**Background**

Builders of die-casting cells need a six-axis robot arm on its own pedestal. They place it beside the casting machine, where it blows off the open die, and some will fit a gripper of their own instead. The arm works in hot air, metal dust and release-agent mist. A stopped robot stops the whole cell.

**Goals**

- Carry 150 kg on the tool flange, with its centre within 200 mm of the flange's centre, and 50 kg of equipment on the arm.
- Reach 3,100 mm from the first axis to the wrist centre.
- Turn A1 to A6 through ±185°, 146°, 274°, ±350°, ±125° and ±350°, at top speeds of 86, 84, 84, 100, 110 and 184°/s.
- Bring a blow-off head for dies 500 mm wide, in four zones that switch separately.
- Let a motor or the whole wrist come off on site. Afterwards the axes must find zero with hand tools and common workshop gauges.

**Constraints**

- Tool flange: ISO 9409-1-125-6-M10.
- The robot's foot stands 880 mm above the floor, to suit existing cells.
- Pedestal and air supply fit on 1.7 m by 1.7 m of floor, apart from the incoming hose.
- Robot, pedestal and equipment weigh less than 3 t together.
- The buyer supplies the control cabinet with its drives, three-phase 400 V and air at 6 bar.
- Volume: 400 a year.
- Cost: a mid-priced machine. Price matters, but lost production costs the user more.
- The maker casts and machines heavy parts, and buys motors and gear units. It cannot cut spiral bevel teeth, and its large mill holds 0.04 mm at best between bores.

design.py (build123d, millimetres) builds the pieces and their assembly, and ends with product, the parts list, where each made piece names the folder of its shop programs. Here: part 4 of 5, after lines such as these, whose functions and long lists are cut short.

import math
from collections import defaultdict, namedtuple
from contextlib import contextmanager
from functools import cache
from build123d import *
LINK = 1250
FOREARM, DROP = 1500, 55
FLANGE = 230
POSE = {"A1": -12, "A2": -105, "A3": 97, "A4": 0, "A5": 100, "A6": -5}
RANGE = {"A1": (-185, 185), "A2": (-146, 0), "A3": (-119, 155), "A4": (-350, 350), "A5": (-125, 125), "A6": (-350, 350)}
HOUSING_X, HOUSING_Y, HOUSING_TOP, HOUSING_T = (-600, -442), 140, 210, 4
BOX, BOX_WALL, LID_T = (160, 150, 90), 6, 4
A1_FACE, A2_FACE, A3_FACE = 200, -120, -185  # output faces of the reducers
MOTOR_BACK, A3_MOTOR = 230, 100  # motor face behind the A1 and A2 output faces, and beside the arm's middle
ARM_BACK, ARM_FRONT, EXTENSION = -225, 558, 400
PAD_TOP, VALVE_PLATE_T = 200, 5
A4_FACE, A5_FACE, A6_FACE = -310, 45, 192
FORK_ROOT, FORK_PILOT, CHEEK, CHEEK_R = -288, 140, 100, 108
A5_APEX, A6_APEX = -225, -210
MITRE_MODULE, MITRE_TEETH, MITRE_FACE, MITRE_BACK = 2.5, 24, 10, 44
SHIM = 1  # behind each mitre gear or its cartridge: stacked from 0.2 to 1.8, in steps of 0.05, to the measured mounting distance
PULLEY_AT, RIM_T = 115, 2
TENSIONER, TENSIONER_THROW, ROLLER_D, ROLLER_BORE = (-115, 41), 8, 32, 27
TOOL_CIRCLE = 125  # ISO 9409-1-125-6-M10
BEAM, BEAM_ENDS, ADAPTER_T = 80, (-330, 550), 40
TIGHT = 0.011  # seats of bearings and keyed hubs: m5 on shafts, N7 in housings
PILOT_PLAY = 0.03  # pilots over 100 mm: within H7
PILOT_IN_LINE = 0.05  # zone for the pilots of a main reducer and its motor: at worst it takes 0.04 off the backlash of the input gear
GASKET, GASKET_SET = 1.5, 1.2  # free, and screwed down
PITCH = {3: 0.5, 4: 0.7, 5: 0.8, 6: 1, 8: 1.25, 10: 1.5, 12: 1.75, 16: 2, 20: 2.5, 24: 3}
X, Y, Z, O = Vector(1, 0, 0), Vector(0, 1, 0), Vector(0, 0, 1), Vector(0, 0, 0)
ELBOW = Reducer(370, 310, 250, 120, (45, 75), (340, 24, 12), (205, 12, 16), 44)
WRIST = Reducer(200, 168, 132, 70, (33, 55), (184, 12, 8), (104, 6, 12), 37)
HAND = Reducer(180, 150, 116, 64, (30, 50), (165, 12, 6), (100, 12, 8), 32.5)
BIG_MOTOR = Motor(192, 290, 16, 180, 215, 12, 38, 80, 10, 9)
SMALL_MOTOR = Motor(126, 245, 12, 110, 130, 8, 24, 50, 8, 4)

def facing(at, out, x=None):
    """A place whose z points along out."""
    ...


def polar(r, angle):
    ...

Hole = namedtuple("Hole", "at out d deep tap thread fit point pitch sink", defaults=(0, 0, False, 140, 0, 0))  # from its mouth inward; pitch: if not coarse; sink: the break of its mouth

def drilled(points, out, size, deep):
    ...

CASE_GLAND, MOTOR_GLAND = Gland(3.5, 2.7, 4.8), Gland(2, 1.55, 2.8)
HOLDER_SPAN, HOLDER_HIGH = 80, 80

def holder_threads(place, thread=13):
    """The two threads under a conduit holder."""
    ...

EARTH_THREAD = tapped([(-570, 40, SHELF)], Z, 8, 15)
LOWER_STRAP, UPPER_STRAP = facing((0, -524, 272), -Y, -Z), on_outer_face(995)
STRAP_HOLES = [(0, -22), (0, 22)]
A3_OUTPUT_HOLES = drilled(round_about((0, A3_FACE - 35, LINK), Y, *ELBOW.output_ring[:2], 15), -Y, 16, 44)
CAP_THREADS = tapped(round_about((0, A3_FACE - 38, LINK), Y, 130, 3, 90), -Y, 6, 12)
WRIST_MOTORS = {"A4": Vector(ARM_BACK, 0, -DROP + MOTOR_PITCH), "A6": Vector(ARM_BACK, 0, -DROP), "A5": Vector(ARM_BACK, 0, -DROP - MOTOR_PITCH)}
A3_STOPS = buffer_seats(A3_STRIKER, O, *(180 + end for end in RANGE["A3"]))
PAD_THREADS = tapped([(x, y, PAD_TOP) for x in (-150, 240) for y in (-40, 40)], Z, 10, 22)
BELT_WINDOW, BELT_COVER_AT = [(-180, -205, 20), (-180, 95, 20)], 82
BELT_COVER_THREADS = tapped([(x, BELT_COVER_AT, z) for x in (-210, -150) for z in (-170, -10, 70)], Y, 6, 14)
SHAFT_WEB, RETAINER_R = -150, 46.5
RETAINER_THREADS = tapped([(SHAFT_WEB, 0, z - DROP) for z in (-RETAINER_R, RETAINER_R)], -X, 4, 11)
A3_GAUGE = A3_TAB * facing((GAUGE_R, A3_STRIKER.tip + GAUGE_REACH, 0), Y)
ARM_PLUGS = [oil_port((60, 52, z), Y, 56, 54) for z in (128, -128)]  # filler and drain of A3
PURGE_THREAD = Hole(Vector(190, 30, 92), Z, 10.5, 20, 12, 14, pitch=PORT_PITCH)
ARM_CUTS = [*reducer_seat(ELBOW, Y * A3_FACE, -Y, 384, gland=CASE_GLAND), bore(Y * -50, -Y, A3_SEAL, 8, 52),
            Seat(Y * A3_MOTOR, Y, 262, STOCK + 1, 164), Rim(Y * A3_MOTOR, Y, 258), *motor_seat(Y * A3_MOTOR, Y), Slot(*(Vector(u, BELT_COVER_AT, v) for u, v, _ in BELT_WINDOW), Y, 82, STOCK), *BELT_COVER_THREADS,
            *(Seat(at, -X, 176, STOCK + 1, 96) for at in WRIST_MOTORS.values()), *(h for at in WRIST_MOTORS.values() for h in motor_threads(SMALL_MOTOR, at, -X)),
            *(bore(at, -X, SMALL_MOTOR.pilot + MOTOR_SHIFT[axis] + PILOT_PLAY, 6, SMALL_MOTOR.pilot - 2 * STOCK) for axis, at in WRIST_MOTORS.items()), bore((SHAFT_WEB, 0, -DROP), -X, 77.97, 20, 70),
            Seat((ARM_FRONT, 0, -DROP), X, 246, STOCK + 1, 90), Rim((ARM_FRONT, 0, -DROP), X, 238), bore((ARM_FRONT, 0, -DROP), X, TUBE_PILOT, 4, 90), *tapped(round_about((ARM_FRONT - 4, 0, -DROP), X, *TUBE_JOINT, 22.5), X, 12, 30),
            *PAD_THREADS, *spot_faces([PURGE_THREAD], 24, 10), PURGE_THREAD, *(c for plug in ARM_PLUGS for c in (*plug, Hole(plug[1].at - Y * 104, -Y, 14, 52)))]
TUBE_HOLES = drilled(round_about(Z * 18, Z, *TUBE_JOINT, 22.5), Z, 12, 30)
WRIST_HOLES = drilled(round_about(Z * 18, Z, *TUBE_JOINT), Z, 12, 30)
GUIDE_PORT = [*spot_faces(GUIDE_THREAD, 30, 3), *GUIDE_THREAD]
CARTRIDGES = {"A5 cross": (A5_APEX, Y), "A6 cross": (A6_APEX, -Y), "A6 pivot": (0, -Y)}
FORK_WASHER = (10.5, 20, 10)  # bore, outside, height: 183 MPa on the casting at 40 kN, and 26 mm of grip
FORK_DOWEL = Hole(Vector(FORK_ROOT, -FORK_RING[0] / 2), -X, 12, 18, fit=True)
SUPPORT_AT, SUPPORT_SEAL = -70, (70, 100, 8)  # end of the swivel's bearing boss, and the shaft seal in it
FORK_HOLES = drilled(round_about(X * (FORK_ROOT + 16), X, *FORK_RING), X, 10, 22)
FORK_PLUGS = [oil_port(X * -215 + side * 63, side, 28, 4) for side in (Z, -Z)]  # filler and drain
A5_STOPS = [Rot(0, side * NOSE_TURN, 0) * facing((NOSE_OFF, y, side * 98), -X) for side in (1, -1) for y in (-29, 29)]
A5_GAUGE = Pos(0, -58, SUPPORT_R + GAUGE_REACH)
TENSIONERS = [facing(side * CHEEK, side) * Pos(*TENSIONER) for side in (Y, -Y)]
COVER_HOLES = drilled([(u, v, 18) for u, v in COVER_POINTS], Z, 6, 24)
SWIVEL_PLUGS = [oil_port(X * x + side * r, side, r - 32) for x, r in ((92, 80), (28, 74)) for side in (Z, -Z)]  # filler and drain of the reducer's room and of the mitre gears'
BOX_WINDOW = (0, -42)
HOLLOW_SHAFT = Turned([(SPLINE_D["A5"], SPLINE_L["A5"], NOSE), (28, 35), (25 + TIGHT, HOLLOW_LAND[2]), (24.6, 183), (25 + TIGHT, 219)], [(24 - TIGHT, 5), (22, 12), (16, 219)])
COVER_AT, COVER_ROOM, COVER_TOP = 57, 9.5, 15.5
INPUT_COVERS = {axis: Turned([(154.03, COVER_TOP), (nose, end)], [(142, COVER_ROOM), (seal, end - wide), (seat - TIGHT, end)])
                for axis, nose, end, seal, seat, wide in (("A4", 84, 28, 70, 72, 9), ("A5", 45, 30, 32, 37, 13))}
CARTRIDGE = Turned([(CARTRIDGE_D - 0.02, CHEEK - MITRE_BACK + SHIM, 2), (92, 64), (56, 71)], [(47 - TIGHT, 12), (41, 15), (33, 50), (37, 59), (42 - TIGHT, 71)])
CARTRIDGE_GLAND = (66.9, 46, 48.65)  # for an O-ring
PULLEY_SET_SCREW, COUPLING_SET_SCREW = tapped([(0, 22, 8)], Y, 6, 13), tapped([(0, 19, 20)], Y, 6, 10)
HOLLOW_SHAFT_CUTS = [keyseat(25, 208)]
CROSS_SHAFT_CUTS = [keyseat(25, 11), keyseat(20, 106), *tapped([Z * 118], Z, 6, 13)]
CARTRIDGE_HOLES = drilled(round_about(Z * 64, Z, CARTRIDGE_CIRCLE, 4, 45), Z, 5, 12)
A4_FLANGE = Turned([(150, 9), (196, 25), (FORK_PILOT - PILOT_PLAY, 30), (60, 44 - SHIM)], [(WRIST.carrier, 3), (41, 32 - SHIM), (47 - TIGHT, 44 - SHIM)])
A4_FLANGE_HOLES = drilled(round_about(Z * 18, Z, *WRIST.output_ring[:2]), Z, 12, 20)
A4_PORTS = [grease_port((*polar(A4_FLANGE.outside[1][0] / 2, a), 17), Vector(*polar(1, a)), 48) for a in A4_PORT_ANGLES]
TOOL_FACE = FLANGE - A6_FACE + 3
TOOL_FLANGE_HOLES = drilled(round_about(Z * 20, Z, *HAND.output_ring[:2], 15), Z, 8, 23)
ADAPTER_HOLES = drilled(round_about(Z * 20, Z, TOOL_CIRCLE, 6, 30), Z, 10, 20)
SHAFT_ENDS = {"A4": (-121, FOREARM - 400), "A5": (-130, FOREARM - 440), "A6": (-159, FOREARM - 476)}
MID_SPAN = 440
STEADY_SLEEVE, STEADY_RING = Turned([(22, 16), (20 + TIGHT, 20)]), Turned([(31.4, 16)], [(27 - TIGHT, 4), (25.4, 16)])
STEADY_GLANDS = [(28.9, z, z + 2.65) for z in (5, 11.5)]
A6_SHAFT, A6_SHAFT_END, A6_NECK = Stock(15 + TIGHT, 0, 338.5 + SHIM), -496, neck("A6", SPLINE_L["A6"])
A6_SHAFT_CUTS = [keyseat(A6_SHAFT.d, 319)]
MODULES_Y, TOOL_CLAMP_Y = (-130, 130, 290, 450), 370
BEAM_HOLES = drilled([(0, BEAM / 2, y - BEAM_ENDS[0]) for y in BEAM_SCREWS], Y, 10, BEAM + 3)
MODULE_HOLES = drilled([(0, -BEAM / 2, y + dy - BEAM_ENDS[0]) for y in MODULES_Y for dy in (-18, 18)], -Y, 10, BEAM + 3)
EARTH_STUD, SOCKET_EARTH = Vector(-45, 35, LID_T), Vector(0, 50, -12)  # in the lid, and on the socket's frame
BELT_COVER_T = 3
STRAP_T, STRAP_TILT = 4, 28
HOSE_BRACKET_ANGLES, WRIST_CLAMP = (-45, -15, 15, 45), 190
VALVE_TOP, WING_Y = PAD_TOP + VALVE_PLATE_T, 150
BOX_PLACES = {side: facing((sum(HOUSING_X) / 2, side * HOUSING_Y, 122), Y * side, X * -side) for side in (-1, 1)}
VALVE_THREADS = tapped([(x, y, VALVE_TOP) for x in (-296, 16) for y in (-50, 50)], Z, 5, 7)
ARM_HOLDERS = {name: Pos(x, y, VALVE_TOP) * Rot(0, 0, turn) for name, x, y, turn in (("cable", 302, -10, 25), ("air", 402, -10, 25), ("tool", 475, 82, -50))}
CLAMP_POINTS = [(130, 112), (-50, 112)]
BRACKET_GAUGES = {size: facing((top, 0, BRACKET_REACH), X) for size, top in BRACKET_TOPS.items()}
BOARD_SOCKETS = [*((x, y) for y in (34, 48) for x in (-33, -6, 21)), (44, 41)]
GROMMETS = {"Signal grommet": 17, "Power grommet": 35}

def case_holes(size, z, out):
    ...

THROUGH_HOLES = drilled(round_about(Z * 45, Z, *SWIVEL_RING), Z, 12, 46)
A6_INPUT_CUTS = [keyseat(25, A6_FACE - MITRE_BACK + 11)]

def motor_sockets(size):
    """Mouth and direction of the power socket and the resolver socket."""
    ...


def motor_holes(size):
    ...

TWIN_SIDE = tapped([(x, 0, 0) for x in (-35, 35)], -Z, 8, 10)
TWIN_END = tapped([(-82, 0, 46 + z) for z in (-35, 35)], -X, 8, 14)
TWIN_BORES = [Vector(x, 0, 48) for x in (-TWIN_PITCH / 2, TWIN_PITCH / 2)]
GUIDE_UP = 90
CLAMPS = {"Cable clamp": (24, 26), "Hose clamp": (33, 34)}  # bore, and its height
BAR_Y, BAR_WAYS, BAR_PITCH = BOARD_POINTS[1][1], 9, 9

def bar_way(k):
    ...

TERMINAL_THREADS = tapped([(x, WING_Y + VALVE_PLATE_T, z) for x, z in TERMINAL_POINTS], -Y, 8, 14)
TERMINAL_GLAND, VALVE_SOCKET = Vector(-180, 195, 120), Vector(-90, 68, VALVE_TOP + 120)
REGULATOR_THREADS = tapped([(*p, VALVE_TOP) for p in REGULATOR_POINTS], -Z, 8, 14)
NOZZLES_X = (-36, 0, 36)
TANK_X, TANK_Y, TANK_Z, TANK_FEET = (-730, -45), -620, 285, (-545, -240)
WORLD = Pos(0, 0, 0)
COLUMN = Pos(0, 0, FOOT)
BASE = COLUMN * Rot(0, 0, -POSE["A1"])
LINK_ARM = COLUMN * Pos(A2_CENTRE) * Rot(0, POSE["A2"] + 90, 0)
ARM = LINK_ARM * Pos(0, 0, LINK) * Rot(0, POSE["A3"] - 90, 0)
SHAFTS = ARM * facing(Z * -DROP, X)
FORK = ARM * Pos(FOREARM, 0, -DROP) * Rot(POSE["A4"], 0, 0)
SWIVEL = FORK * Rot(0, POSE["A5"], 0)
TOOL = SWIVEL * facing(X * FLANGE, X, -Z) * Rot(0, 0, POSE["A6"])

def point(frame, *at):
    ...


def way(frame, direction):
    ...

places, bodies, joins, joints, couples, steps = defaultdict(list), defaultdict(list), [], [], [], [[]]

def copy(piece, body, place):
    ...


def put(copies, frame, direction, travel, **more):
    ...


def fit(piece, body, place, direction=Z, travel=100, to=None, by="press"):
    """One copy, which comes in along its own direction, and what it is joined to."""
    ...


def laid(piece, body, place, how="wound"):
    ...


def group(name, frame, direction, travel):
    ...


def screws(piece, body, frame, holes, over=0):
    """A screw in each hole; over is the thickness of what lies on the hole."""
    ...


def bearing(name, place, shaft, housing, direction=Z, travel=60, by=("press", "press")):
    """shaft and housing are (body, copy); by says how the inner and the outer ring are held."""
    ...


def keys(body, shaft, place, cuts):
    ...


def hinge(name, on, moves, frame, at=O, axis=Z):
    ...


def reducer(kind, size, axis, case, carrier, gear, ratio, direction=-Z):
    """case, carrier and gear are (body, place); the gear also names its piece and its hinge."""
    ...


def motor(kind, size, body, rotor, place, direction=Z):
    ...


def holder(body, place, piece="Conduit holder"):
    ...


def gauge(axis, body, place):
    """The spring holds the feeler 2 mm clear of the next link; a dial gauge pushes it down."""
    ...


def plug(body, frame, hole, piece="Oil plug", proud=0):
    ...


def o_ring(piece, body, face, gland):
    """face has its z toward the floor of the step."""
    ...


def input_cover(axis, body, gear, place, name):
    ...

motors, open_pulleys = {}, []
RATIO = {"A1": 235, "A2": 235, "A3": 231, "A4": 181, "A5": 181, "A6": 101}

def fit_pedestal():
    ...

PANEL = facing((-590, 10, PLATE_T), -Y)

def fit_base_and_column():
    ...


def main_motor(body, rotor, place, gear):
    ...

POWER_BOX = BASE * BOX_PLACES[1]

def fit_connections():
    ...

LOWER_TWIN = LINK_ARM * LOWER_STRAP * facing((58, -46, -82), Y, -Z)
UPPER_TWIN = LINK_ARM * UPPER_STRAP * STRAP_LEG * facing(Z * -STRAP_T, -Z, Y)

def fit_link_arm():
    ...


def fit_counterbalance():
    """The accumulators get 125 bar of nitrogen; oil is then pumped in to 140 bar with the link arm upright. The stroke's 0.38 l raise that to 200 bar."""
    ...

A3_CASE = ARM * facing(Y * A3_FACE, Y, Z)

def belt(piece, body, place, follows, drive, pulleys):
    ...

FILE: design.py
def fit_arm():
    with group("arm", WORLD, Y, 300):
        housing = fit("Arm housing", "arm", ARM)
        fit("Shaft seal", "arm", ARM * facing(Y * -50, Y), -Z, 100, housing)
        o_ring("Elbow case seal", "arm", A3_CASE * Pos(0, 0, ELBOW.flange[1]), CASE_GLAND)
        reducer("Elbow", ELBOW, "A3", ("arm", A3_CASE), ("link arm", LINK_ARM * facing((0, A3_FACE, LINK), Y)), ("A3 rotor", A3_CASE, "Elbow input gear"), -RATIO["A3"])
        screws("Screw M12x50", "arm", A3_CASE, case_holes(ELBOW, ELBOW.flange[0], -Z))
        main_motor("arm", "A3 rotor", A3_CASE * Pos(0, 0, A3_MOTOR - A3_FACE), "Elbow input gear-1")
        for *_, foot in A3_STOPS:
            fit("A3 buffer", "arm", ARM * foot, Z, 25)
        with group("pulleys", ARM, -X, 160):
            outer = fit("A4 pulley", "A4 shaft", place := SHAFTS * Pos(0, 0, SHAFT_WEB - 29))
            rings = [fit("Toothed ring", "A4 shaft", place, -Z, 40, outer)]
            fit("Bearing retainer", "arm", ARM * facing((SHAFT_WEB, 0, -DROP), -X, Z), -Z, 60)
            for z in (0, 10):
                bearing("6812", SHAFTS * Pos(0, 0, SHAFT_WEB + z), ("A4 shaft", outer), ("arm", housing))
            with group("A5 pulley", ARM, -X, 100):
                inner = fit("A5 pulley", "A5 shaft", place := SHAFTS * Pos(0, 0, SHAFT_WEB - 55))
                rings.append(fit("Toothed ring", "A5 shaft", place, -Z, 40, inner))
                for name, z, held in (("6809", 26, "glue"), ("6807", 59, "press")):
                    bearing(name, place * Pos(0, 0, z), ("A5 shaft", inner), ("A4 shaft", outer), by=("press", held))
        screws("Screw M4x10", "arm", ARM, RETAINER_THREADS, 1.5)
        belt("Arm belt", "arm", ARM * facing((SHAFT_WEB - 26.5, 0, -DROP), X, Z), "A4 rotor", "A4 shaft", ["Motor pulley-1", rings[0]])
        belt("Arm belt", "arm", ARM * facing((SHAFT_WEB - 52.5, 0, -DROP), X, -Z), "A5 rotor", "A5 shaft", ["Motor pulley-2", rings[1]])
        for axis, at in WRIST_MOTORS.items():
            place, rotor = ARM * facing(at, -X), "A6 shaft" if axis == "A6" else f"{axis} rotor"
            with group(f"{axis} motor", ARM, -X, 120):
                motor("Wrist", SMALL_MOTOR, "arm", rotor, place)
                if axis == "A6":
                    fit("A6 coupling", rotor, hub := ARM * facing(at + X * 5, X), Z, 60)
                else:
                    fit("Motor pulley", rotor, hub := ARM * facing(at + X * 4, X), Z, 60)
                thread, = COUPLING_SET_SCREW if axis == "A6" else PULLEY_SET_SCREW
                fit("Hub set screw", rotor, hub * facing((0, (SMALL_MOTOR.shaft + TIGHT) / 2 + 6, thread.at.Z), Y), Z, 20)
            screws("Screw M8x25", "arm", place, motor_holes(SMALL_MOTOR))
        fit("Belt cover gasket", "arm", ARM * facing(Y * BELT_COVER_AT, Y))
        fit("Belt cover", "arm", ARM * facing(Y * (BELT_COVER_AT + GASKET_SET), Y))
        screws("Screw M6x16", "arm", ARM, BELT_COVER_THREADS, GASKET_SET + BELT_COVER_T)
        gauge("A3", "arm", ARM * A3_GAUGE)
        for _, hole in ARM_PLUGS:
            plug("arm", ARM, hole)
        plug("arm", ARM, PURGE_THREAD, "Purge regulator")
    screws("Screw M16x60", "link arm", LINK_ARM, A3_OUTPUT_HOLES)
    fit("Elbow cap", "link arm", LINK_ARM * facing((0, CAP_THREADS[0].at.Y, LINK), -Y), Z, 200)
    screws("Button screw", "link arm", LINK_ARM, CAP_THREADS, 3)
    for strap, place, twin, threads in (("Lower hose strap", LOWER_STRAP, LOWER_TWIN, TWIN_END), ("Upper hose strap", UPPER_STRAP, UPPER_TWIN, TWIN_SIDE)):
        with group(strap.lower(), LINK_ARM * place, Z, 200):
            fit(strap, "link arm", LINK_ARM * place)
            fit("Twin conduit holder", "link arm", twin, -threads[0].out, 20)
            screws("Screw M8x12", "link arm", twin, threads, STRAP_T)
        screws("Screw M8x16", "link arm", LINK_ARM * place, drilled([(*p, STRAP_T) for p in STRAP_HOLES], Z, 8, STRAP_T))
    hinge("A3", "link arm", "arm", A3_CASE, Z * 60)
    hinge("A3 rotor", "arm", "A3 rotor", A3_CASE, Z * (A3_MOTOR - A3_FACE))
    hinge("A4 shaft", "arm", "A4 shaft", SHAFTS, Z * SHAFT_WEB)
    for axis in ("A4", "A5"):
        hinge(f"{axis} rotor", "arm", f"{axis} rotor", ARM, WRIST_MOTORS[axis], X)


HOSE_GUIDE = SHAFTS * Pos(0, 0, ARM_FRONT) * facing(GUIDE_PORT[1].at, Y, Z) * Rot(0, 0, -25)


def fit_forearm():
    for piece, x, holes in (("Arm extension", ARM_FRONT, TUBE_HOLES), ("Wrist housing", ARM_FRONT + EXTENSION, WRIST_HOLES)):
        fit(piece, "arm", place := SHAFTS * Pos(0, 0, x))
        for part, over in (("Washer M12", 0), ("Screw M12x50", 2.5)):
            put([copy(part, "arm", place * Pos(h.at + Z * over)) for h in holes], place, Z, 460)
    fit("Hose guide", "arm", HOSE_GUIDE)
    tubes = {axis: SHAFTS * Pos(0, 0, start) for axis, (start, _) in SHAFT_ENDS.items()}
    with group("drive tubes", SHAFTS, Z, 1350):
        inner, middle = fit("A6 drive tube", "A6 shaft", tubes["A6"]), SHAFTS * Pos(0, 0, MID_SPAN)
        with group("steady", SHAFTS, Z, 650):
            sleeve = fit("Steady sleeve", "A6 shaft", middle * Pos(0, 0, -STEADY_SLEEVE.outside[0][1]), to=inner, by="glue")  # gap-filling retaining compound
            bearing("6704", middle, ("A6 shaft", sleeve), ("A5 shaft", "Steady ring-1"), Z, 20)
            ring = fit("Steady ring", "A5 shaft", middle, Z, 20)
            for _, start, finish in STEADY_GLANDS:
                rubber = laid("Steady O-ring", "A5 shaft", middle * Pos(0, 0, (start + finish) / 2), "opened")  # rolled into its groove
                joins.extend([rubber, seat, "press"] for seat in (ring, "A5 drive tube-1"))
        for axis in ("A5", "A4"):
            fit(f"{axis} drive tube", f"{axis} shaft", tubes[axis], Z, 1350)


def wrist_pulley(body, place, shaft):
    """place has its origin on the forearm's axis, and z outward."""
    open_pulleys.append((body, place))
    return fit("Wrist pulley", body, place * Pos(0, 0, PULLEY_AT), Z, 40, shaft)


def gauge_bracket(axis, body, size, case, turn):
    """case is the place of the reducer; the bracket lies between two of its screws."""
    place = case * Rot(0, 0, turn) * facing(Z * size.flange[0], -Z)
    with group(f"{axis} gauge bracket", place, X, 30):
        fit(f"{axis} gauge bracket", body, place)
        gauge(axis, body, collar := place * BRACKET_GAUGES[size])
        fit("Gauge nut", body, collar * facing(Z * -STRAP_T, -Z), Z, 18)


def cartridge(body, turn):
    """A mitre gear on its shaft, in two bearings and a sleeve that is screwed into a cheek."""
    apex, side = CARTRIDGES[body]
    place = FORK * facing(X * apex, side)
    turning = place * Rot(0, 0, turn + 180 / MITRE_TEETH)
    sleeve = f"Bearing cartridge-{len(places['Bearing cartridge']) + 1}"
    fit("Cartridge shim", "fork", place * Pos(0, 0, CHEEK), Z, 30)
    with group(body, place, Z, 120):
        shaft = fit("Cross shaft", body, seat := turning * Pos(0, 0, MITRE_BACK - 22))
        bearing("6005", place * Pos(0, 0, MITRE_BACK), (body, shaft), ("fork", sleeve), -Z)
        with group(f"{body} sleeve", place, Z, 110):
            fit("Bearing cartridge", "fork", foot := place * Pos(0, 0, MITRE_BACK))
            fit("Cross shaft seal", "fork", foot * Pos(0, 0, CARTRIDGE.inside[2][1]), Z, 30, sleeve)
            laid("Cartridge seal", "fork", foot * Pos(0, 0, sum(CARTRIDGE_GLAND[1:]) / 2), "opened")  # rolled into its groove
        bearing("6004", place * Pos(0, 0, PULLEY_AT - 12), (body, shaft), ("fork", sleeve))
        keys(body, shaft, seat, CROSS_SHAFT_CUTS)
        gear = fit("Mitre gear", body, turning, -Z, 40, shaft)
    screws("Screw M5x20", "fork", place * Pos(0, 0, MITRE_BACK), CARTRIDGE_HOLES)
    return gear, wrist_pulley(body, turning, shaft)


HOSE_BRACKET = SWIVEL * facing(X * (A6_FACE - HAND.flange[0]), X)


def fit_wrist():
    along, a4, a5, a6 = FORK * facing(O, X), FORK * facing(X * A4_FACE, -X), FORK * facing(Y * A5_FACE, Y), SWIVEL * facing(X * A6_FACE, -X)
    with group("A4 gear unit", FORK, X, 300):
        reducer("Wrist", WRIST, "A4", ("arm", a4), ("fork", a4), ("A4 shaft", a4, "A4 input gear"), RATIO["A4"])
        input_cover("A4", "arm", "A4 shaft", a4, "6811")
        fit("Hollow shaft seal", "A4 shaft", a4 * Pos(0, 0, 104), Z, 30, "A4 input gear-1")
        with group("A5 hollow shaft", along, -Z, 230):  # its bearing is pressed on first, on an anvil
            hollow = fit("A5 hollow shaft", "A5 shaft", hollow_at := along * Pos(0, 0, A5_APEX - 241))
            bearing("6805", a4 * Pos(0, 0, 114), ("A5 shaft", hollow), ("A4 shaft", "A4 input gear-1"), -Z, 200)
        fit("A6 shaft seal", "A5 shaft", hollow_at * facing(Z * HOLLOW_SHAFT.inside[1][1], -Z), Z, 20, hollow)  # the keyseats are taped over to pass the lips
        with group("A6 shaft", along, -Z, 340):
            inner = fit("A6 shaft", "A6 shaft", inner_at := along * Pos(0, 0, A6_SHAFT_END))
            bearing("6802", hollow_at, ("A6 shaft", inner), ("A5 shaft", hollow), -Z, 40)
    gauge_bracket("A4", "arm", WRIST, a4, 270)
    ring = case_holes(WRIST, WRIST.flange[0], -Z)
    screws("Screw M8x35", "arm", a4, ring[:8] + ring[10:])
    screws("Screw M8x40", "arm", a4, ring[8:10], STRAP_T)
    flange = fit("A4 flange", "fork", place := along * Pos(0, 0, A4_FACE - 3), Z, 180)
    screws("Screw M12x30", "fork", place, A4_FLANGE_HOLES)
    fit("Dowel 12x30", "fork", FORK * facing(FORK_DOWEL.at - X * 15, X), Z, 30, flange)
    for hole in A4_PORTS:
        plug("fork", place, hole, "Grease plug", -0.3)
    bearing("6005", place * Pos(0, 0, A4_FLANGE.inside[1][1]), ("A5 shaft", hollow), ("fork", flange), Z, 140)
    fit("Gear shim", "A5 shaft", FORK * facing(X * (A5_APEX - MITRE_BACK), -X), -Z, 130)
    keys("A5 shaft", hollow, hollow_at, HOLLOW_SHAFT_CUTS)
    a5_driver = fit("Mitre gear", "A5 shaft", FORK * facing(X * A5_APEX, -X), -Z, 130, hollow)
    keys("A6 shaft", inner, inner_at, A6_SHAFT_CUTS)
    a6_driver = fit("A6 mitre gear", "A6 shaft", along * Pos(0, 0, A6_APEX), Z, 50, inner)
    fit("A6 gear shim", "A6 shaft", along * Pos(0, 0, A6_APEX + MITRE_BACK), Z, 20)
    bearing("6002", along * Pos(0, 0, A6_APEX + MITRE_BACK + SHIM), ("A6 shaft", inner), ("fork", "Wrist fork-1"))
    fit("Wrist fork", "fork", FORK, X, 160)
    for piece, over, travel in (("Fork washer", 0, 30), ("Screw M10x40", FORK_WASHER[2], 420)):
        put([copy(piece, "fork", FORK * facing(h.at + X * over, X)) for h in FORK_HOLES], FORK, X, travel)
    for foot in A5_STOPS:
        fit("A5 buffer", "fork", FORK * foot, Z, 30)
    with group("swivel", FORK, X, 260):
        swivel = fit("Swivel housing", "swivel", SWIVEL)
        bearing("6914", SWIVEL * facing(Y * (SUPPORT_AT + SUPPORT_SEAL[2] + 1), Y), ("fork", "Bearing cartridge-3"), ("swivel", swivel), -Z, by=("glue", "press"))  # bonded once the mesh is set
        fit("Swivel seal", "swivel", SWIVEL * facing(Y * (SUPPORT_AT + SUPPORT_SEAL[2]), -Y), Z, 20, swivel)
        with group("A6 gear unit", SWIVEL, X, 160):
            reducer("Hand", HAND, "A6", ("swivel", a6), ("flange", TOOL * facing(Z * (A6_FACE - FLANGE), -Z)), ("A6 input", a6, "A6 input gear"), RATIO["A6"])
            bearing("6207", a6 * Pos(0, 0, A6_FACE - 77), ("A6 input", "A6 input gear-1"), ("swivel", swivel))
            fit("Gear shim", "A6 input", SWIVEL * facing(X * MITRE_BACK, X), -Z, 40)
            keys("A6 input", "A6 input gear-1", a6, A6_INPUT_CUTS)
            a6_driven = fit("Mitre gear", "A6 input", SWIVEL * facing(O, X), -Z, 40, "A6 input gear-1")
        fit("Hose bracket", "swivel", HOSE_BRACKET)
        gauge_bracket("A6", "swivel", HAND, a6, 180)
        ring = case_holes(HAND, HAND.flange[0], -Z)
        screws("Screw M6x30", "swivel", a6, ring[2:5] + ring[7:10])
        screws("Screw M6x35", "swivel", a6, ring[:2] + ring[5:7] + ring[10:], STRAP_T)
        for _, hole in SWIVEL_PLUGS:
            plug("swivel", SWIVEL, hole)
    steps[-1][-1]["from"] = way(SWIVEL, X)
    reducer("Wrist", WRIST, "A5", ("fork", a5), ("swivel", SWIVEL * facing(Y * A5_FACE, Y)), ("A5 input", a5, "A5 input gear"), RATIO["A5"], Z)
    screws("Screw M8x30", "fork", a5, case_holes(WRIST, WRIST.flange[1] - 9, Z))
    screws("Screw M12x65", "swivel", SWIVEL * facing(Y * A5_FACE, Y), THROUGH_HOLES)
    input_cover("A5", "fork", "A5 input", a5, "3904")
    with group("A5 input pulley", place := FORK * facing(O, Y), Z, 40):
        hub = fit("A5 input hub", "A5 input", a5 * Pos(0, 0, COVER_AT + INPUT_COVERS["A5"].outside[1][1]))
        a5_pulley = fit("A5 input ring", "A5 input", place * Pos(0, 0, PULLEY_AT), -Z, 30, hub)
    open_pulleys.append(("A5 input", place))
    a5_cross, a6_cross, a6_pivot = cartridge("A5 cross", 0), cartridge("A6 cross", 0), cartridge("A6 pivot", -POSE["A5"])
    belt("A5 belt", "fork", FORK * facing(Y * (PULLEY_AT + 5), Y, -X), "A5 cross", "A5 input", [a5_cross[1], a5_pulley])
    couples.extend([{"follows": "A5 shaft", "drive": "A5 cross", "ratio": 1, "between": [a5_driver, a5_cross[0]]}, {"follows": "A6 pivot", "drive": "A6 input", "ratio": 1, "between": [a6_pivot[0], a6_driven]}])
    belt("A6 belt", "fork", FORK * facing(Y * -(PULLEY_AT + 5), -Y, -X), "A6 cross", "A6 pivot", [a6_cross[1], a6_pivot[1]])
    couples.append({"follows": "A6 shaft", "drive": "A6 cross", "ratio": 1, "between": [a6_driver, a6_cross[0]]})
    for body, place in open_pulleys:
        fit("Pulley flange", body, place * Pos(0, 0, PULLEY_AT + 26), Z, 20)
        fit("Button screw", body, place * Pos(0, 0, PULLEY_AT + 28), Z, 20)
    for place in (FORK * at for at in TENSIONERS):
        put([copy("Tensioner eccentric", "fork", place), copy("Tensioner roller", "fork", place * Pos(0, TENSIONER_THROW, 20))], place, Z, 60)
        screws("Screw M6x50", "fork", place, [Hole(Z * 36, Z, 0, 0)])
    for side in (Y, -Y):
        fit("Cheek cover", "fork", place := FORK * facing(side * CHEEK, side))
        put([copy("Screw M6x30", "fork", place * Pos(h.at)) for h in COVER_HOLES], place, Z, 70)
    for _, hole in FORK_PLUGS:
        plug("fork", FORK, hole)
    fit("Tool flange", "flange", place := TOOL * Pos(0, 0, -TOOL_FACE))
    put([copy("Screw M8x30", "flange", place * Pos(h.at)) for h in TOOL_FLANGE_HOLES], place, Z, 60)
    gauge("A5", "fork", FORK * A5_GAUGE)
    hinge("A4", "arm", "fork", along, Z * (A4_FACE - 35))
    hinge("A5", "fork", "swivel", FORK, O, Y)
    hinge("A6", "swivel", "flange", SWIVEL, X * (A6_FACE - 32), X)
    hinge("A5 shaft", "fork", "A5 shaft", along, Z * (A5_APEX - 50))
    hinge("A6 shaft", "fork", "A6 shaft", along, Z * (A6_APEX + 48))
    hinge("A5 input", "fork", "A5 input", FORK, Y * CHEEK, Y)
    hinge("A6 input", "swivel", "A6 input", SWIVEL, X * 68, X)
    for body, (apex, side) in CARTRIDGES.items():
        hinge(body, "swivel" if body == "A6 pivot" else "fork", body, FORK, X * apex + side * 50, Y)  # all three run in the fork; the pivot's turns count from the swivel


BEAM_AT = TOOL * facing((0, BEAM_ENDS[0], ADAPTER_T + BEAM / 2), Y, -X)

def fit_equipment():
    with group("valve plate", ARM, Z, 500):
        plate_ = fit("Valve plate", "arm", ARM)
        fit("Guard rail", "arm", ARM * Pos(0, -90, VALVE_TOP), Z, 30, plate_, "weld")
        for piece, threads in (("Terminal box", TERMINAL_THREADS), ("Regulator", REGULATOR_THREADS)):
            fit(piece, "arm", ARM, -threads[0].out, 220)
            screws("Screw M8x16", "arm", ARM, threads, VALVE_PLATE_T)
        for place in ARM_HOLDERS.values():
            holder("arm", ARM * place)
            put([copy("Nut M8", "arm", ARM * facing(h.at - Z * VALVE_PLATE_T, -Z)) for h in holder_threads(place)], ARM, -Z, 20)
        for p in CLAMP_POINTS:
            fit("Cable clamp", "arm", ARM * Pos(*p, VALVE_TOP))
            fit("Nut M8", "arm", ARM * facing((*p, PAD_TOP), -Z), Z, 20)
    screws("Screw M10x20", "arm", ARM, PAD_THREADS, VALVE_PLATE_T)
    fit("Valve terminal", "arm", ARM, Z, 220)
    screws("Screw M5x12", "arm", ARM, VALVE_THREADS, 6)
    fit("Hose clamp", "swivel", HOSE_BRACKET * Pos(WRIST_CLAMP, 0, STRAP_T))
    fit("Nut M8", "swivel", HOSE_BRACKET * facing(X * WRIST_CLAMP, -Z), Z, 20)
    fit("Dowel", "flange", TOOL * Pos(TOOL_CIRCLE / 2, 0, -12), Z, 30, "Tool flange-1")
    fit("Tool adapter", "flange", place := TOOL * Pos(0, 0, -5))
    put([copy("Screw M10x30", "flange", place * Pos(h.at)) for h in ADAPTER_HOLES], place, Z, 60)
    with group("tool", TOOL, Z, 100):
        fit("Tool beam", "flange", BEAM_AT)
        put([copy("Blow module", "flange", TOOL * Pos(0, y, ADAPTER_T + BEAM)) for y in MODULES_Y], TOOL, Z, 100)
        screws("Screw M10x100", "flange", BEAM_AT, MODULE_HOLES)
        fit("Hose clamp", "flange", TOOL * facing((0, TOOL_CLAMP_Y, ADAPTER_T), -Z))
    screws("Screw M10x100", "flange", BEAM_AT, BEAM_HOLES)


def assemble():
    for stage in (fit_pedestal, fit_base_and_column, fit_link_arm, fit_counterbalance, fit_arm, fit_forearm, fit_wrist, fit_equipment, fit_connections):
        stage()


# Wiring. The cabinet is left out: it holds the fuses, the six drives, the brake outputs and the stop circuit that cuts them.
#   400 V, three phases from each drive: motor socket -> one screened cable a motor (U, V, W, earth, brake); at rated torque 18 A for A1 to A3 and 7 A for A4 to A6
#     One module of the socket a motor: the phases on its three 40 A contacts, the brake on the first two of its four 10 A contacts
#   Earth: the leading contact of the socket's frame -> earth bar in the box -> lid, earth screw in the base frame, and each motor, which bonds the casting that it is screwed to
#   24 V, 1 A for each brake: from the cabinet's brake outputs, in the same cables
#   24 V, 0.3 A and RS-422: data socket -> resolver board -> one screened 8-core cable a motor (resolver and temperature sensor)
#   24 V, 1 A and fieldbus: control socket -> terminal box -> valve terminal
#   Air, 6 bar: receiver -> service unit -> air inlet -> regulator -> valve terminal -> four blow modules, one valve each; five valves are spare
#   Air, 0.1 bar: valve terminal -> purge regulator -> arm, so that air leaks out of it and no dust in

DATA_NETS = ["+24V", "GND", "TX+", "TX-", "RX+", "RX-"]
COLOURS = ["white", "brown", "green", "yellow", "grey", "pink", "blue", "red", "black", "violet"]


def resolver_nets(axis):
    return [f"EXC_{axis}", "GND", f"SIN_{axis}", f"SINLO_{axis}", f"COS_{axis}", f"COSLO_{axis}", f"TEMP_{axis}", "GND", "GND"]  # four twisted pairs, and the drain wire of the screen


def end(on, by, frame, at, out, **more):
    return {"on": on, "by": by, "at": point(frame, at), "out": way(frame, out), **more}


def hold(frame, at, along, **more):
    return {"at": point(frame, at), "along": way(frame, Vector(along).normalized()), **more}


def holder_hold(piece, k):
    return hold(places[piece][k - 1], Z * HOLDER_HIGH / 2, Y, by=f"{piece}-{k}")


def clamp_hold(piece, k):
    return hold(places[piece][k - 1], Z * CLAMPS[piece][1], X, by=f"{piece}-{k}")


def lead(frame, *points):
    return [point(frame, p) for p in points]


def tied(*via):
    return {"via": via, "cover": "ties"}


def in_conduit(*via):
    return {"via": via, "cover": "conduit 40"}


def signal_cable(kind, d, start, finish, nets, amps=0.1):
    return {"kind": kind, "d": d, "from": start, "to": finish, "cores": [[net, str(k + 1), str(k + 1), COLOURS[k], amps] for k, net in enumerate(nets)]}


def hose(name, start, finish, length, points, kind="black PU hose 16x12", d=16):
    return {"name": name, "ends": {"a": start, "b": finish}, "runs": [["a", length, *points, "b"]], "cables": [{"kind": kind, "d": d, "from": "a", "to": "b"}]}


def cable_set():
    """From the base to the six motors, the terminal box and the regulator."""
    ends = {"motors": end("Socket lid-1", "heavy-duty 42", places["Motor socket"][0], Z * -8, -Z, drawn="Motor socket-1", amps=40, mm2=4, fitted_in_place=True),
            "jackets": {"by": "strip", **hold(POWER_BOX, (*BOX_WINDOW, 16), Z)},
            "bar": end("Earth bar-1", "ferrule", POWER_BOX, bar_way(3), -Y, row=way(POWER_BOX, X), pitch=BAR_PITCH),
            "bar to frame": end("Earth bar-1", "ferrule", POWER_BOX, bar_way(7), -Y), "frame": end("Motor socket-1", "ferrule", places["Motor socket"][0], SOCKET_EARTH, -Z),
            "bar to lid": end("Earth bar-1", "ferrule", POWER_BOX, bar_way(8), -Y),
            "lid": end("Earth stud-1", "ring M5", places["Socket lid"][0], EARTH_STUD - Z * LID_T, X, row=way(POWER_BOX, -Z)),
            "earth": end("Earth screw-1", "ring M8", BASE, EARTH_THREAD[0].at + Z * HOUSING_T, X, row=[0, 0, 1]),
            "control": end("Connection hood-1", "M23 9", places["Control socket"][0], Z * -14, -Z, drawn="Control socket-1"),
            "data": end("Connection hood-1", "M23 12", places["Data socket"][0], Z * -14, -Z, drawn="Data socket-1"), "data input": {"board": "Resolver board-1", "ref": "J7"},
            "air": end("Air inlet-1", "fitting", places["Air inlet"][0], Z * -14, -Z),
            "box": end("Terminal box-1", "lead", ARM, TERMINAL_GLAND, X), "regulator": end("Regulator-1", "fitting", ARM, (-365, 16, 240), Y)}
    cables = [signal_cable("4x0.5 screened robot cable", 7, "control", "box", ["24V_IO", "0V_IO", "BUS_H", "BUS_L"], 1), {"kind": "black PU hose 16x12", "d": 16, "from": "air", "to": "regulator"},
              signal_cable("6x0.14 screened cable", 5, "data", "data input", DATA_NETS, 0.3)]
    wires = [["PE", a, b, "4 mm2 flex green-yellow"] for a, b in (("frame.1", "bar to frame.1"), ("lid.1", "bar to lid.1"), ("bar.7", "earth.1"))]
    for k, axis in enumerate(RANGE):
        parts, size, place = motors[axis]
        for plug, pins, (mouth, out) in zip(("power", "resolver"), (6, 12), motor_sockets(size)):
            ends[f"{axis} {plug}"] = end(parts[0], f"M23 {pins}", place, mouth, out, keyed="coded insert")
        ends[f"{axis} input"] = {"board": "Resolver board-1", "ref": f"J{k + 1}", "keyed": "numbered sleeve"}
        mm2, d, amps = (4, 13.5, 18) if size is BIG_MOTOR else (1, 9.5, 7)
        cores = [(f"{phase}_{axis}", colour, amps) for phase, colour in zip("UVW", ("brown", "black", "grey"))] + [("PE", "green-yellow", 0), (f"BRAKE+_{axis}", "red 1 mm2", 1), (f"BRAKE-_{axis}", "white 1 mm2", 1)]
        cables += [{"kind": f"6x{mm2} screened robot cable 600 V", "d": d, "from": "jackets", "to": f"{axis} power", "cores": [[net, str(6 * k + n), str(n), *more] for n, (net, *more) in enumerate(cores, 1)]},
                   signal_cable("8x0.14 screened robot cable", 5.4, f"{axis} input", f"{axis} resolver", resolver_nets(axis))]
        contacts = iter(range(7 * k + 1, 7 * k + 8))
        for n, (net, colour, load) in enumerate(cores, 1):
            wires.append([net, f"jackets.{6 * k + n}", f"bar.{k + 1}" if net == "PE" else f"motors.{next(contacts)}", f"{1 if 'BRAKE' in net else mm2} mm2 flex 600 V {colour.split()[0]}", load])
    holds = {"trough": holder_hold("Loop holder", 1), "under deck": holder_hold("Loop holder", 2)}
    holds |= {name: holder_hold("Conduit holder", k) for k, name in enumerate(("deck 1", "deck 2", "arm 1", "arm 2"), 1)}
    holds |= {f"{name} {n}": hold(place, at, Y, by=f"Twin conduit holder-{k}") for k, (name, place, bores) in enumerate((("low", LOWER_TWIN, TWIN_BORES), ("high", UPPER_TWIN, TWIN_BORES[::-1])), 1) for n, at in enumerate(bores, 1)}
    holds |= {f"clamp {k}": clamp_hold("Cable clamp", k) for k in (1, 2, 3)}
    holds |= {name: hold(places[piece][0], Z * BOX_WALL / 2, Z, by=f"{piece}-1") for name, piece in zip(("board", "socket"), GROMMETS)}
    holds |= {"inlet": hold(BASE, (-440, 10, 64), (1, 0.3, 0)),
              "column": hold(COLUMN, (-92, -275, 338), (0.7, -0.2, 0.7)), "hub": hold(COLUMN, (-165, 125, 450), (-0.2, 0.8, 0.6)),
              "elbow": hold(ARM * ARM_HOLDERS["cable"], (0, 50, 40), Y), "supply": hold(ARM * ARM_HOLDERS["air"], (0, 70, 40), Y),
              "rear": hold(ARM, (-175, 146, 195), (-0.65, 0, -0.75))}
    trough = [(*polar(310, a), 56) for a in range(128, 61, -22)] + [(*polar(315, 47), 90), (*polar(325, 41), 174), (*polar(335, 47), 258)] + [(*polar(340, a), 292) for a in range(62, 210, 23)]
    runs = [tied("motors", 290, *lead(POWER_BOX, (-22, -22, 58), (-28, 18, 54), (10, 34, 52), (44, 8, 48), (26, -34, 42)), "jackets"),  # a turn of single cores lets the lid come 150 mm off
            ["jackets", 13, "socket"], ["jackets", 105, *lead(POWER_BOX, (0, -18, 36)), "bar"],
            ["frame", 250, *lead(POWER_BOX, (-58, -5, 52), (-58, 25, 45), (-60, 5, 30), (-45, -20, 28), (-28, 0, 25)), "bar to frame"],
            ["lid", 250, *lead(POWER_BOX, (10, 35, 84), (25, 55, 72), (-20, 58, 60), (-48, 35, 66), (-50, 0, 50)), "bar to lid"],
            tied("socket", 190, *lead(BASE, (-505, 45, 72)), "inlet"), ["air", 190, "inlet"], ["earth", 130, "inlet"],
            ["control", 265, *lead(BASE, (-535, -30, 160), (-490, -50, 130)), "inlet"], ["data", 280, *lead(BASE, (-525, -90, 160), (-480, -80, 125)), "inlet"],
            tied("board", 196, *lead(BASE, (-521, -110, 80), (-495, -30, 70)), "inlet"), tied("inlet", 235, *lead(BASE, (-365, 60, 62)), "trough"),
            *([f"{axis} input", 137 + y, *lead(BASE * BOX_PLACES[-1], (x, y - 20, 74), (x / 3, -22, 70)), "board"] for axis, (x, y) in zip([*RANGE, "data"], BOARD_SOCKETS)),
            {"via": ["trough", 1780, *lead(COLUMN, *trough), "under deck"], "cover": "sleeve"}, tied("under deck", 190, "column"),
            tied("column", 200, "deck 1"), tied("column", 405, *lead(COLUMN, (10, -250, 385), (100, -200, 392), (180, -222, 384)), "deck 2"),
            tied("column", 425, *lead(COLUMN, (-60, -240, 415), (-125, -130, 425), (-155, -40, 422)), "clamp 1", 93, "hub"),
            ["hub", 245, *lead(COLUMN, (-185, 150, 550)), "A1 power"], ["hub", 315, *lead(COLUMN, (-205, 160, 580)), "A1 resolver"],
            ["hub", 570, *lead(COLUMN, (-120, 250, 530), (80, 305, 610)), "A2 power"], ["hub", 610, *lead(COLUMN, (-130, 280, 530), (80, 348, 610)), "A2 resolver"],
            in_conduit("deck 1", 850, *lead(COLUMN, (250, -400, 400), (345, -490, 520), (350, -510, 720)), "low 1", 925, *lead(LINK_ARM, (-35, -385, 650), (-35, -335, 940)), "high 1",
                       1080, *lead(ARM, (30, -460, 20), (190, -420, 220), (345, -190, 260)), "arm 1"),
            in_conduit("deck 2", 720, *lead(COLUMN, (350, -370, 470), (360, -420, 700)), "low 2", 925, *lead(LINK_ARM, (35, -365, 650), (35, -335, 940)), "high 2",
                       1120, *lead(ARM, (110, -465, 10), (290, -440, 200), (450, -190, 250)), "arm 2"),
            ["arm 1", 50, "elbow"], ["elbow", 400, *lead(ARM, (228, 190, 220), (185, 280, 135)), "A3 power"], ["elbow", 452, *lead(ARM, (245, 210, 220), (195, 322, 135)), "A3 resolver"],
            tied("elbow", 190, *lead(ARM, (205, 110, 238)), "clamp 2", 182, "clamp 3", 140, "rear"),
            *(["rear", 340 - at.Z - dz, *lead(ARM, (-255 + (100 - at.Z) / 12, 112, at.Z + dz + 25)), f"{axis} {plug}"] for axis, at in WRIST_MOTORS.items() for plug, dz in (("power", 18), ("resolver", -18))),
            ["arm 2", 70, "supply"], ["supply", 680, *lead(ARM, (290, 175, 170), (100, 195, 122)), "box"], ["supply", 855, *lead(ARM, (270, 140, 280), (-250, 120, 275), (-350, 85, 245)), "regulator"]]
    return {"name": "Cable set", "after": "Resolver board-1", "ends": ends, "holds": holds, "runs": runs, "cables": cables, "wires": wires}


def tool_hoses():
    """One hose a nozzle: in conduit along the forearm, then slack under the wrist and in a loop across A6."""
    slack = lead(ARM, (1030, 20, 140), (1050, 200, 30), (1050, 330, -130), (1250, 440, -230), (1450, 380, -240))
    loop = lead(TOOL, (-60, 110, -30), (-220, 80, -20), (-370, 200, 30), (-350, 400, 50), (-180, 410, 20))
    ends, runs = {}, [tied("valves", 212, "plate"), in_conduit("plate", 560, *lead(ARM, (600, 180, 185), (730, 145, 122)), "ring"),
                      {"via": ["ring", 1600, *slack, "wrist"], "cover": "sleeve"}, tied("wrist", 1150, *loop, "tool", 70, "modules")]
    for k, y in enumerate(MODULES_Y):
        ends |= {f"valve {k}": end("Valve terminal-1", "fitting", ARM, (5, 24 * k - 36, 234), X, row=way(ARM, Z), pitch=14),
                 f"module {k}": end(f"Blow module-{k + 1}", "fitting", TOOL, (62, y, 150), X, row=way(TOOL, Y), pitch=18)}
        runs += [[f"valve {k}", 334 - 2 * k, *lead(ARM, (90, 22 * k - 30, 250), (190, 12 * k - 8, 308)), "valves"],
                 ["modules", round(245 + 0.8 * abs(y - TOOL_CLAMP_Y)), *lead(TOOL, (170, (y + TOOL_CLAMP_Y) / 2, 80)), f"module {k}"]]
    holds = {"valves": hold(ARM, (310, 20, 318), X), "plate": holder_hold("Conduit holder", 5), "ring": hold(HOSE_GUIDE, Z * GUIDE_UP, X, by="Hose guide-1"),
             "wrist": clamp_hold("Hose clamp", 1), "tool": clamp_hold("Hose clamp", 2), "modules": hold(places["Hose clamp"][1], (70, 0, CLAMPS["Hose clamp"][1]), X)}
    cables = [{"kind": "black PU hose 8x6", "d": 8, "from": f"valve {k}", "to": f"module {k}"} for k in range(len(MODULES_Y)) for _ in NOZZLES_X]
    return {"name": "Tool hoses", "ends": ends, "holds": holds, "runs": runs, "cables": cables}


def harnesses():
    valves = {"name": "Valve lead", "cables": [signal_cable("10x0.25 cable", 7, "box", "valves", [*(f"VALVE{k}" for k in range(1, 10)), "0V_IO"], 0.4)],
              "ends": {"box": end("Terminal box-1", "lead", ARM, TERMINAL_GLAND + Z * 40, X), "valves": end("Valve terminal-1", "M12 12", ARM, VALVE_SOCKET, Y)},
              "runs": [["box", 275, *lead(ARM, (-100, 195, 210), (-90, 175, 295)), "valves"]]}
    return [cable_set(), valves, tool_hoses(),
            hose("Supply hose", end("Air receiver-1", "fitting", WORLD, (TANK_X[1] + 20, TANK_Y, TANK_Z), X), {"by": "open", "at": [150, -1200, 14], "out": [0, 1, 0]}, 825, [[130, -670, 240], [180, -880, 50]], "grey rubber hose 26x19", 26),
            hose("Receiver hose", end("Air receiver-1", "fitting", WORLD, (TANK_X[0] - 20, TANK_Y, TANK_Z), -X), end("Service unit-1", "fitting", PANEL, (-45, 200, 53), -X), 705, [[-815, -540, 270], [-740, -130, 240]]),
            hose("Inlet hose", end("Service unit-1", "fitting", PANEL, (-45, 480, 53), -X), end("Air inlet-1", "fitting", places["Air inlet"][0], Z * 12, Z), 620, [[-730, -45, 620], [-735, -70, 920]]),
            hose("Valve hose", end("Regulator-1", "fitting", ARM, (-333, -20, 240), X), end("Valve terminal-1", "fitting", ARM, (-285, -20, 240), -X), 48, []),
            hose("Purge hose", end("Valve terminal-1", "fitting", ARM, (5, 58, 236), X), end("Purge regulator-1", "fitting", ARM, PURGE_THREAD.at + Z * 50, Z), 270,
                 lead(ARM, (130, 45, 238), (188, 30, 205)), "black PU hose 6x4", 6)]


# What the pieces are

ORANGE, BLACK, GREY, PALE, DARK = "#e0662a paint", "black paint", "#8d9096 paint", "#cfcdc0 paint", "#3a3b3f paint"
IRON, CAST_ALU, S235, S355, C45, CRMO = "ductile iron", "aluminium A356", "mild steel S235", "structural steel S355", "steel C45", "alloy steel 42CrMo4"  # the foundry treats all A356 to T6
MADE = {
    (IRON, ORANGE): ["Base frame", "Rotating column", "Trunnion bracket", "Link arm"],
    (IRON, DARK): ["Swivel housing"],
    (CAST_ALU, ORANGE): ["Arm housing", "Arm extension", "Wrist housing"],
    (CAST_ALU, DARK): ["Wrist fork", "Cheek cover"],
    (CAST_ALU, GREY): ["Connection box"],
    (S235, PALE): ["Floor plate", "Pedestal shell", "Pedestal ring", "Receiver stand"],
    (S235, DARK): ["Post", "Cable rail", "A4 gauge bracket", "A6 gauge bracket"],
    (S235, ORANGE): ["Connection housing", "Belt cover", "Elbow cap"],
    (S235, GREY): ["Box lid", "Socket lid"],
    (S235, BLACK): ["Connection hood", "Valve plate", "Lower hose strap", "Upper hose strap"],
    (S235, "zinc steel"): ["Pulley flange", "Bearing retainer", "Zero post"],
    (S355, "zinc steel"): ["Stop keeper"],
    (S355, BLACK): ["Guard rail", "Hose bracket"],
    (S355, DARK): ["Balancer drum", "Balancer barrel", "Balancer front plate", "Balancer rear plate", "Trunnion boss", "Lifting lug", "Service panel"],
    (S355, "blackened steel"): ["A4 drive tube", "A5 drive tube", "A6 drive tube"],
    ("wear steel 450 HB", "blackened steel"): ["Trailing stop"],
    (C45, "blackened steel"): ["A4 pulley", "A5 pulley", "A5 input hub", "A6 coupling", "Bearing cartridge", "A4 input cover", "A5 input cover"],
    (CRMO, "blackened steel"): ["A5 hollow shaft", "A6 shaft", "Cross shaft", "A4 flange", "Tool flange", "Stop pin", "Trunnion pin"],
    (CRMO, "zinc steel"): ["Crank pin"],
    ("hardened shaft steel", "steel"): ["Piston rod"],
    ("cast iron", "cast iron"): ["Piston"],
    ("rubber NBR", "black rubber"): ["Lid gasket", "Belt cover gasket"],
    ("case-hardening steel 16MnCr5", "steel"): ["Mitre gear", "A6 mitre gear"],
    ("stainless steel 303", "stainless steel"): ["Gauge cartridge", "Feeler pin"],
    ("aluminium 5052-H32", GREY): ["Cable guard"],
    ("aluminium 6061-T6", "aluminium"): ["Tool adapter"],
    ("aluminium 6063-T6", DARK): ["Tool beam"],
    ("FR4", "green"): ["Resolver board"],
    (C45, "zinc steel"): ["Trunnion spacer", "Crank spacer"],
    ("stainless steel 304", "stainless steel"): ["Cartridge shim"],
    ("free-cutting steel 11SMnPb30", "blackened steel"): ["Steady sleeve", "Steady ring"],
}


def female(cuts):
    return [{"male": False, "d": h.tap, "pitch": h.pitch or PITCH[h.tap], "from": list(h.at), "to": list(h.at - h.out * h.thread)} for h in cuts if isinstance(h, Hole) and h.tap]


def male(d, start, end, pitch=None):
    return [{"male": True, "d": d, "pitch": pitch or PITCH[d], "from": [0, 0, start], "to": [0, 0, end]}]


def bought(name, grams, finish="steel", material="steel", threads=None):
    return {"bought": name, "grams": grams, "finish": finish, "material": material, **({"threads": threads} if threads else {})}


def pilot_tolerances(*gears):
    """Reducer and motor of an axis sit in pilots of about H7, in line within PILOT_IN_LINE. gears are (reducer, its output face, the way to the motor, how far)."""
    features = []
    for size, face, along, motor_at in gears:
        for d, at, over in ((size.body, size.flange[1] + 20, 0.057), (BIG_MOTOR.pilot, motor_at - 5, 0.046)):
            features.append({"at": list(face + along * at + X * (d + PILOT_PLAY) / 2), "size": [-PILOT_PLAY, round(over - PILOT_PLAY, 3)], "position": PILOT_IN_LINE, "ra": 1.6})
    size, face, along, _ = gears[0]
    return {"general": "ISO 2768-mK", "datums": [list(face + along * size.flange[1] + X * (size.body / 2 + 7)), features[0]["at"]], "features": features}
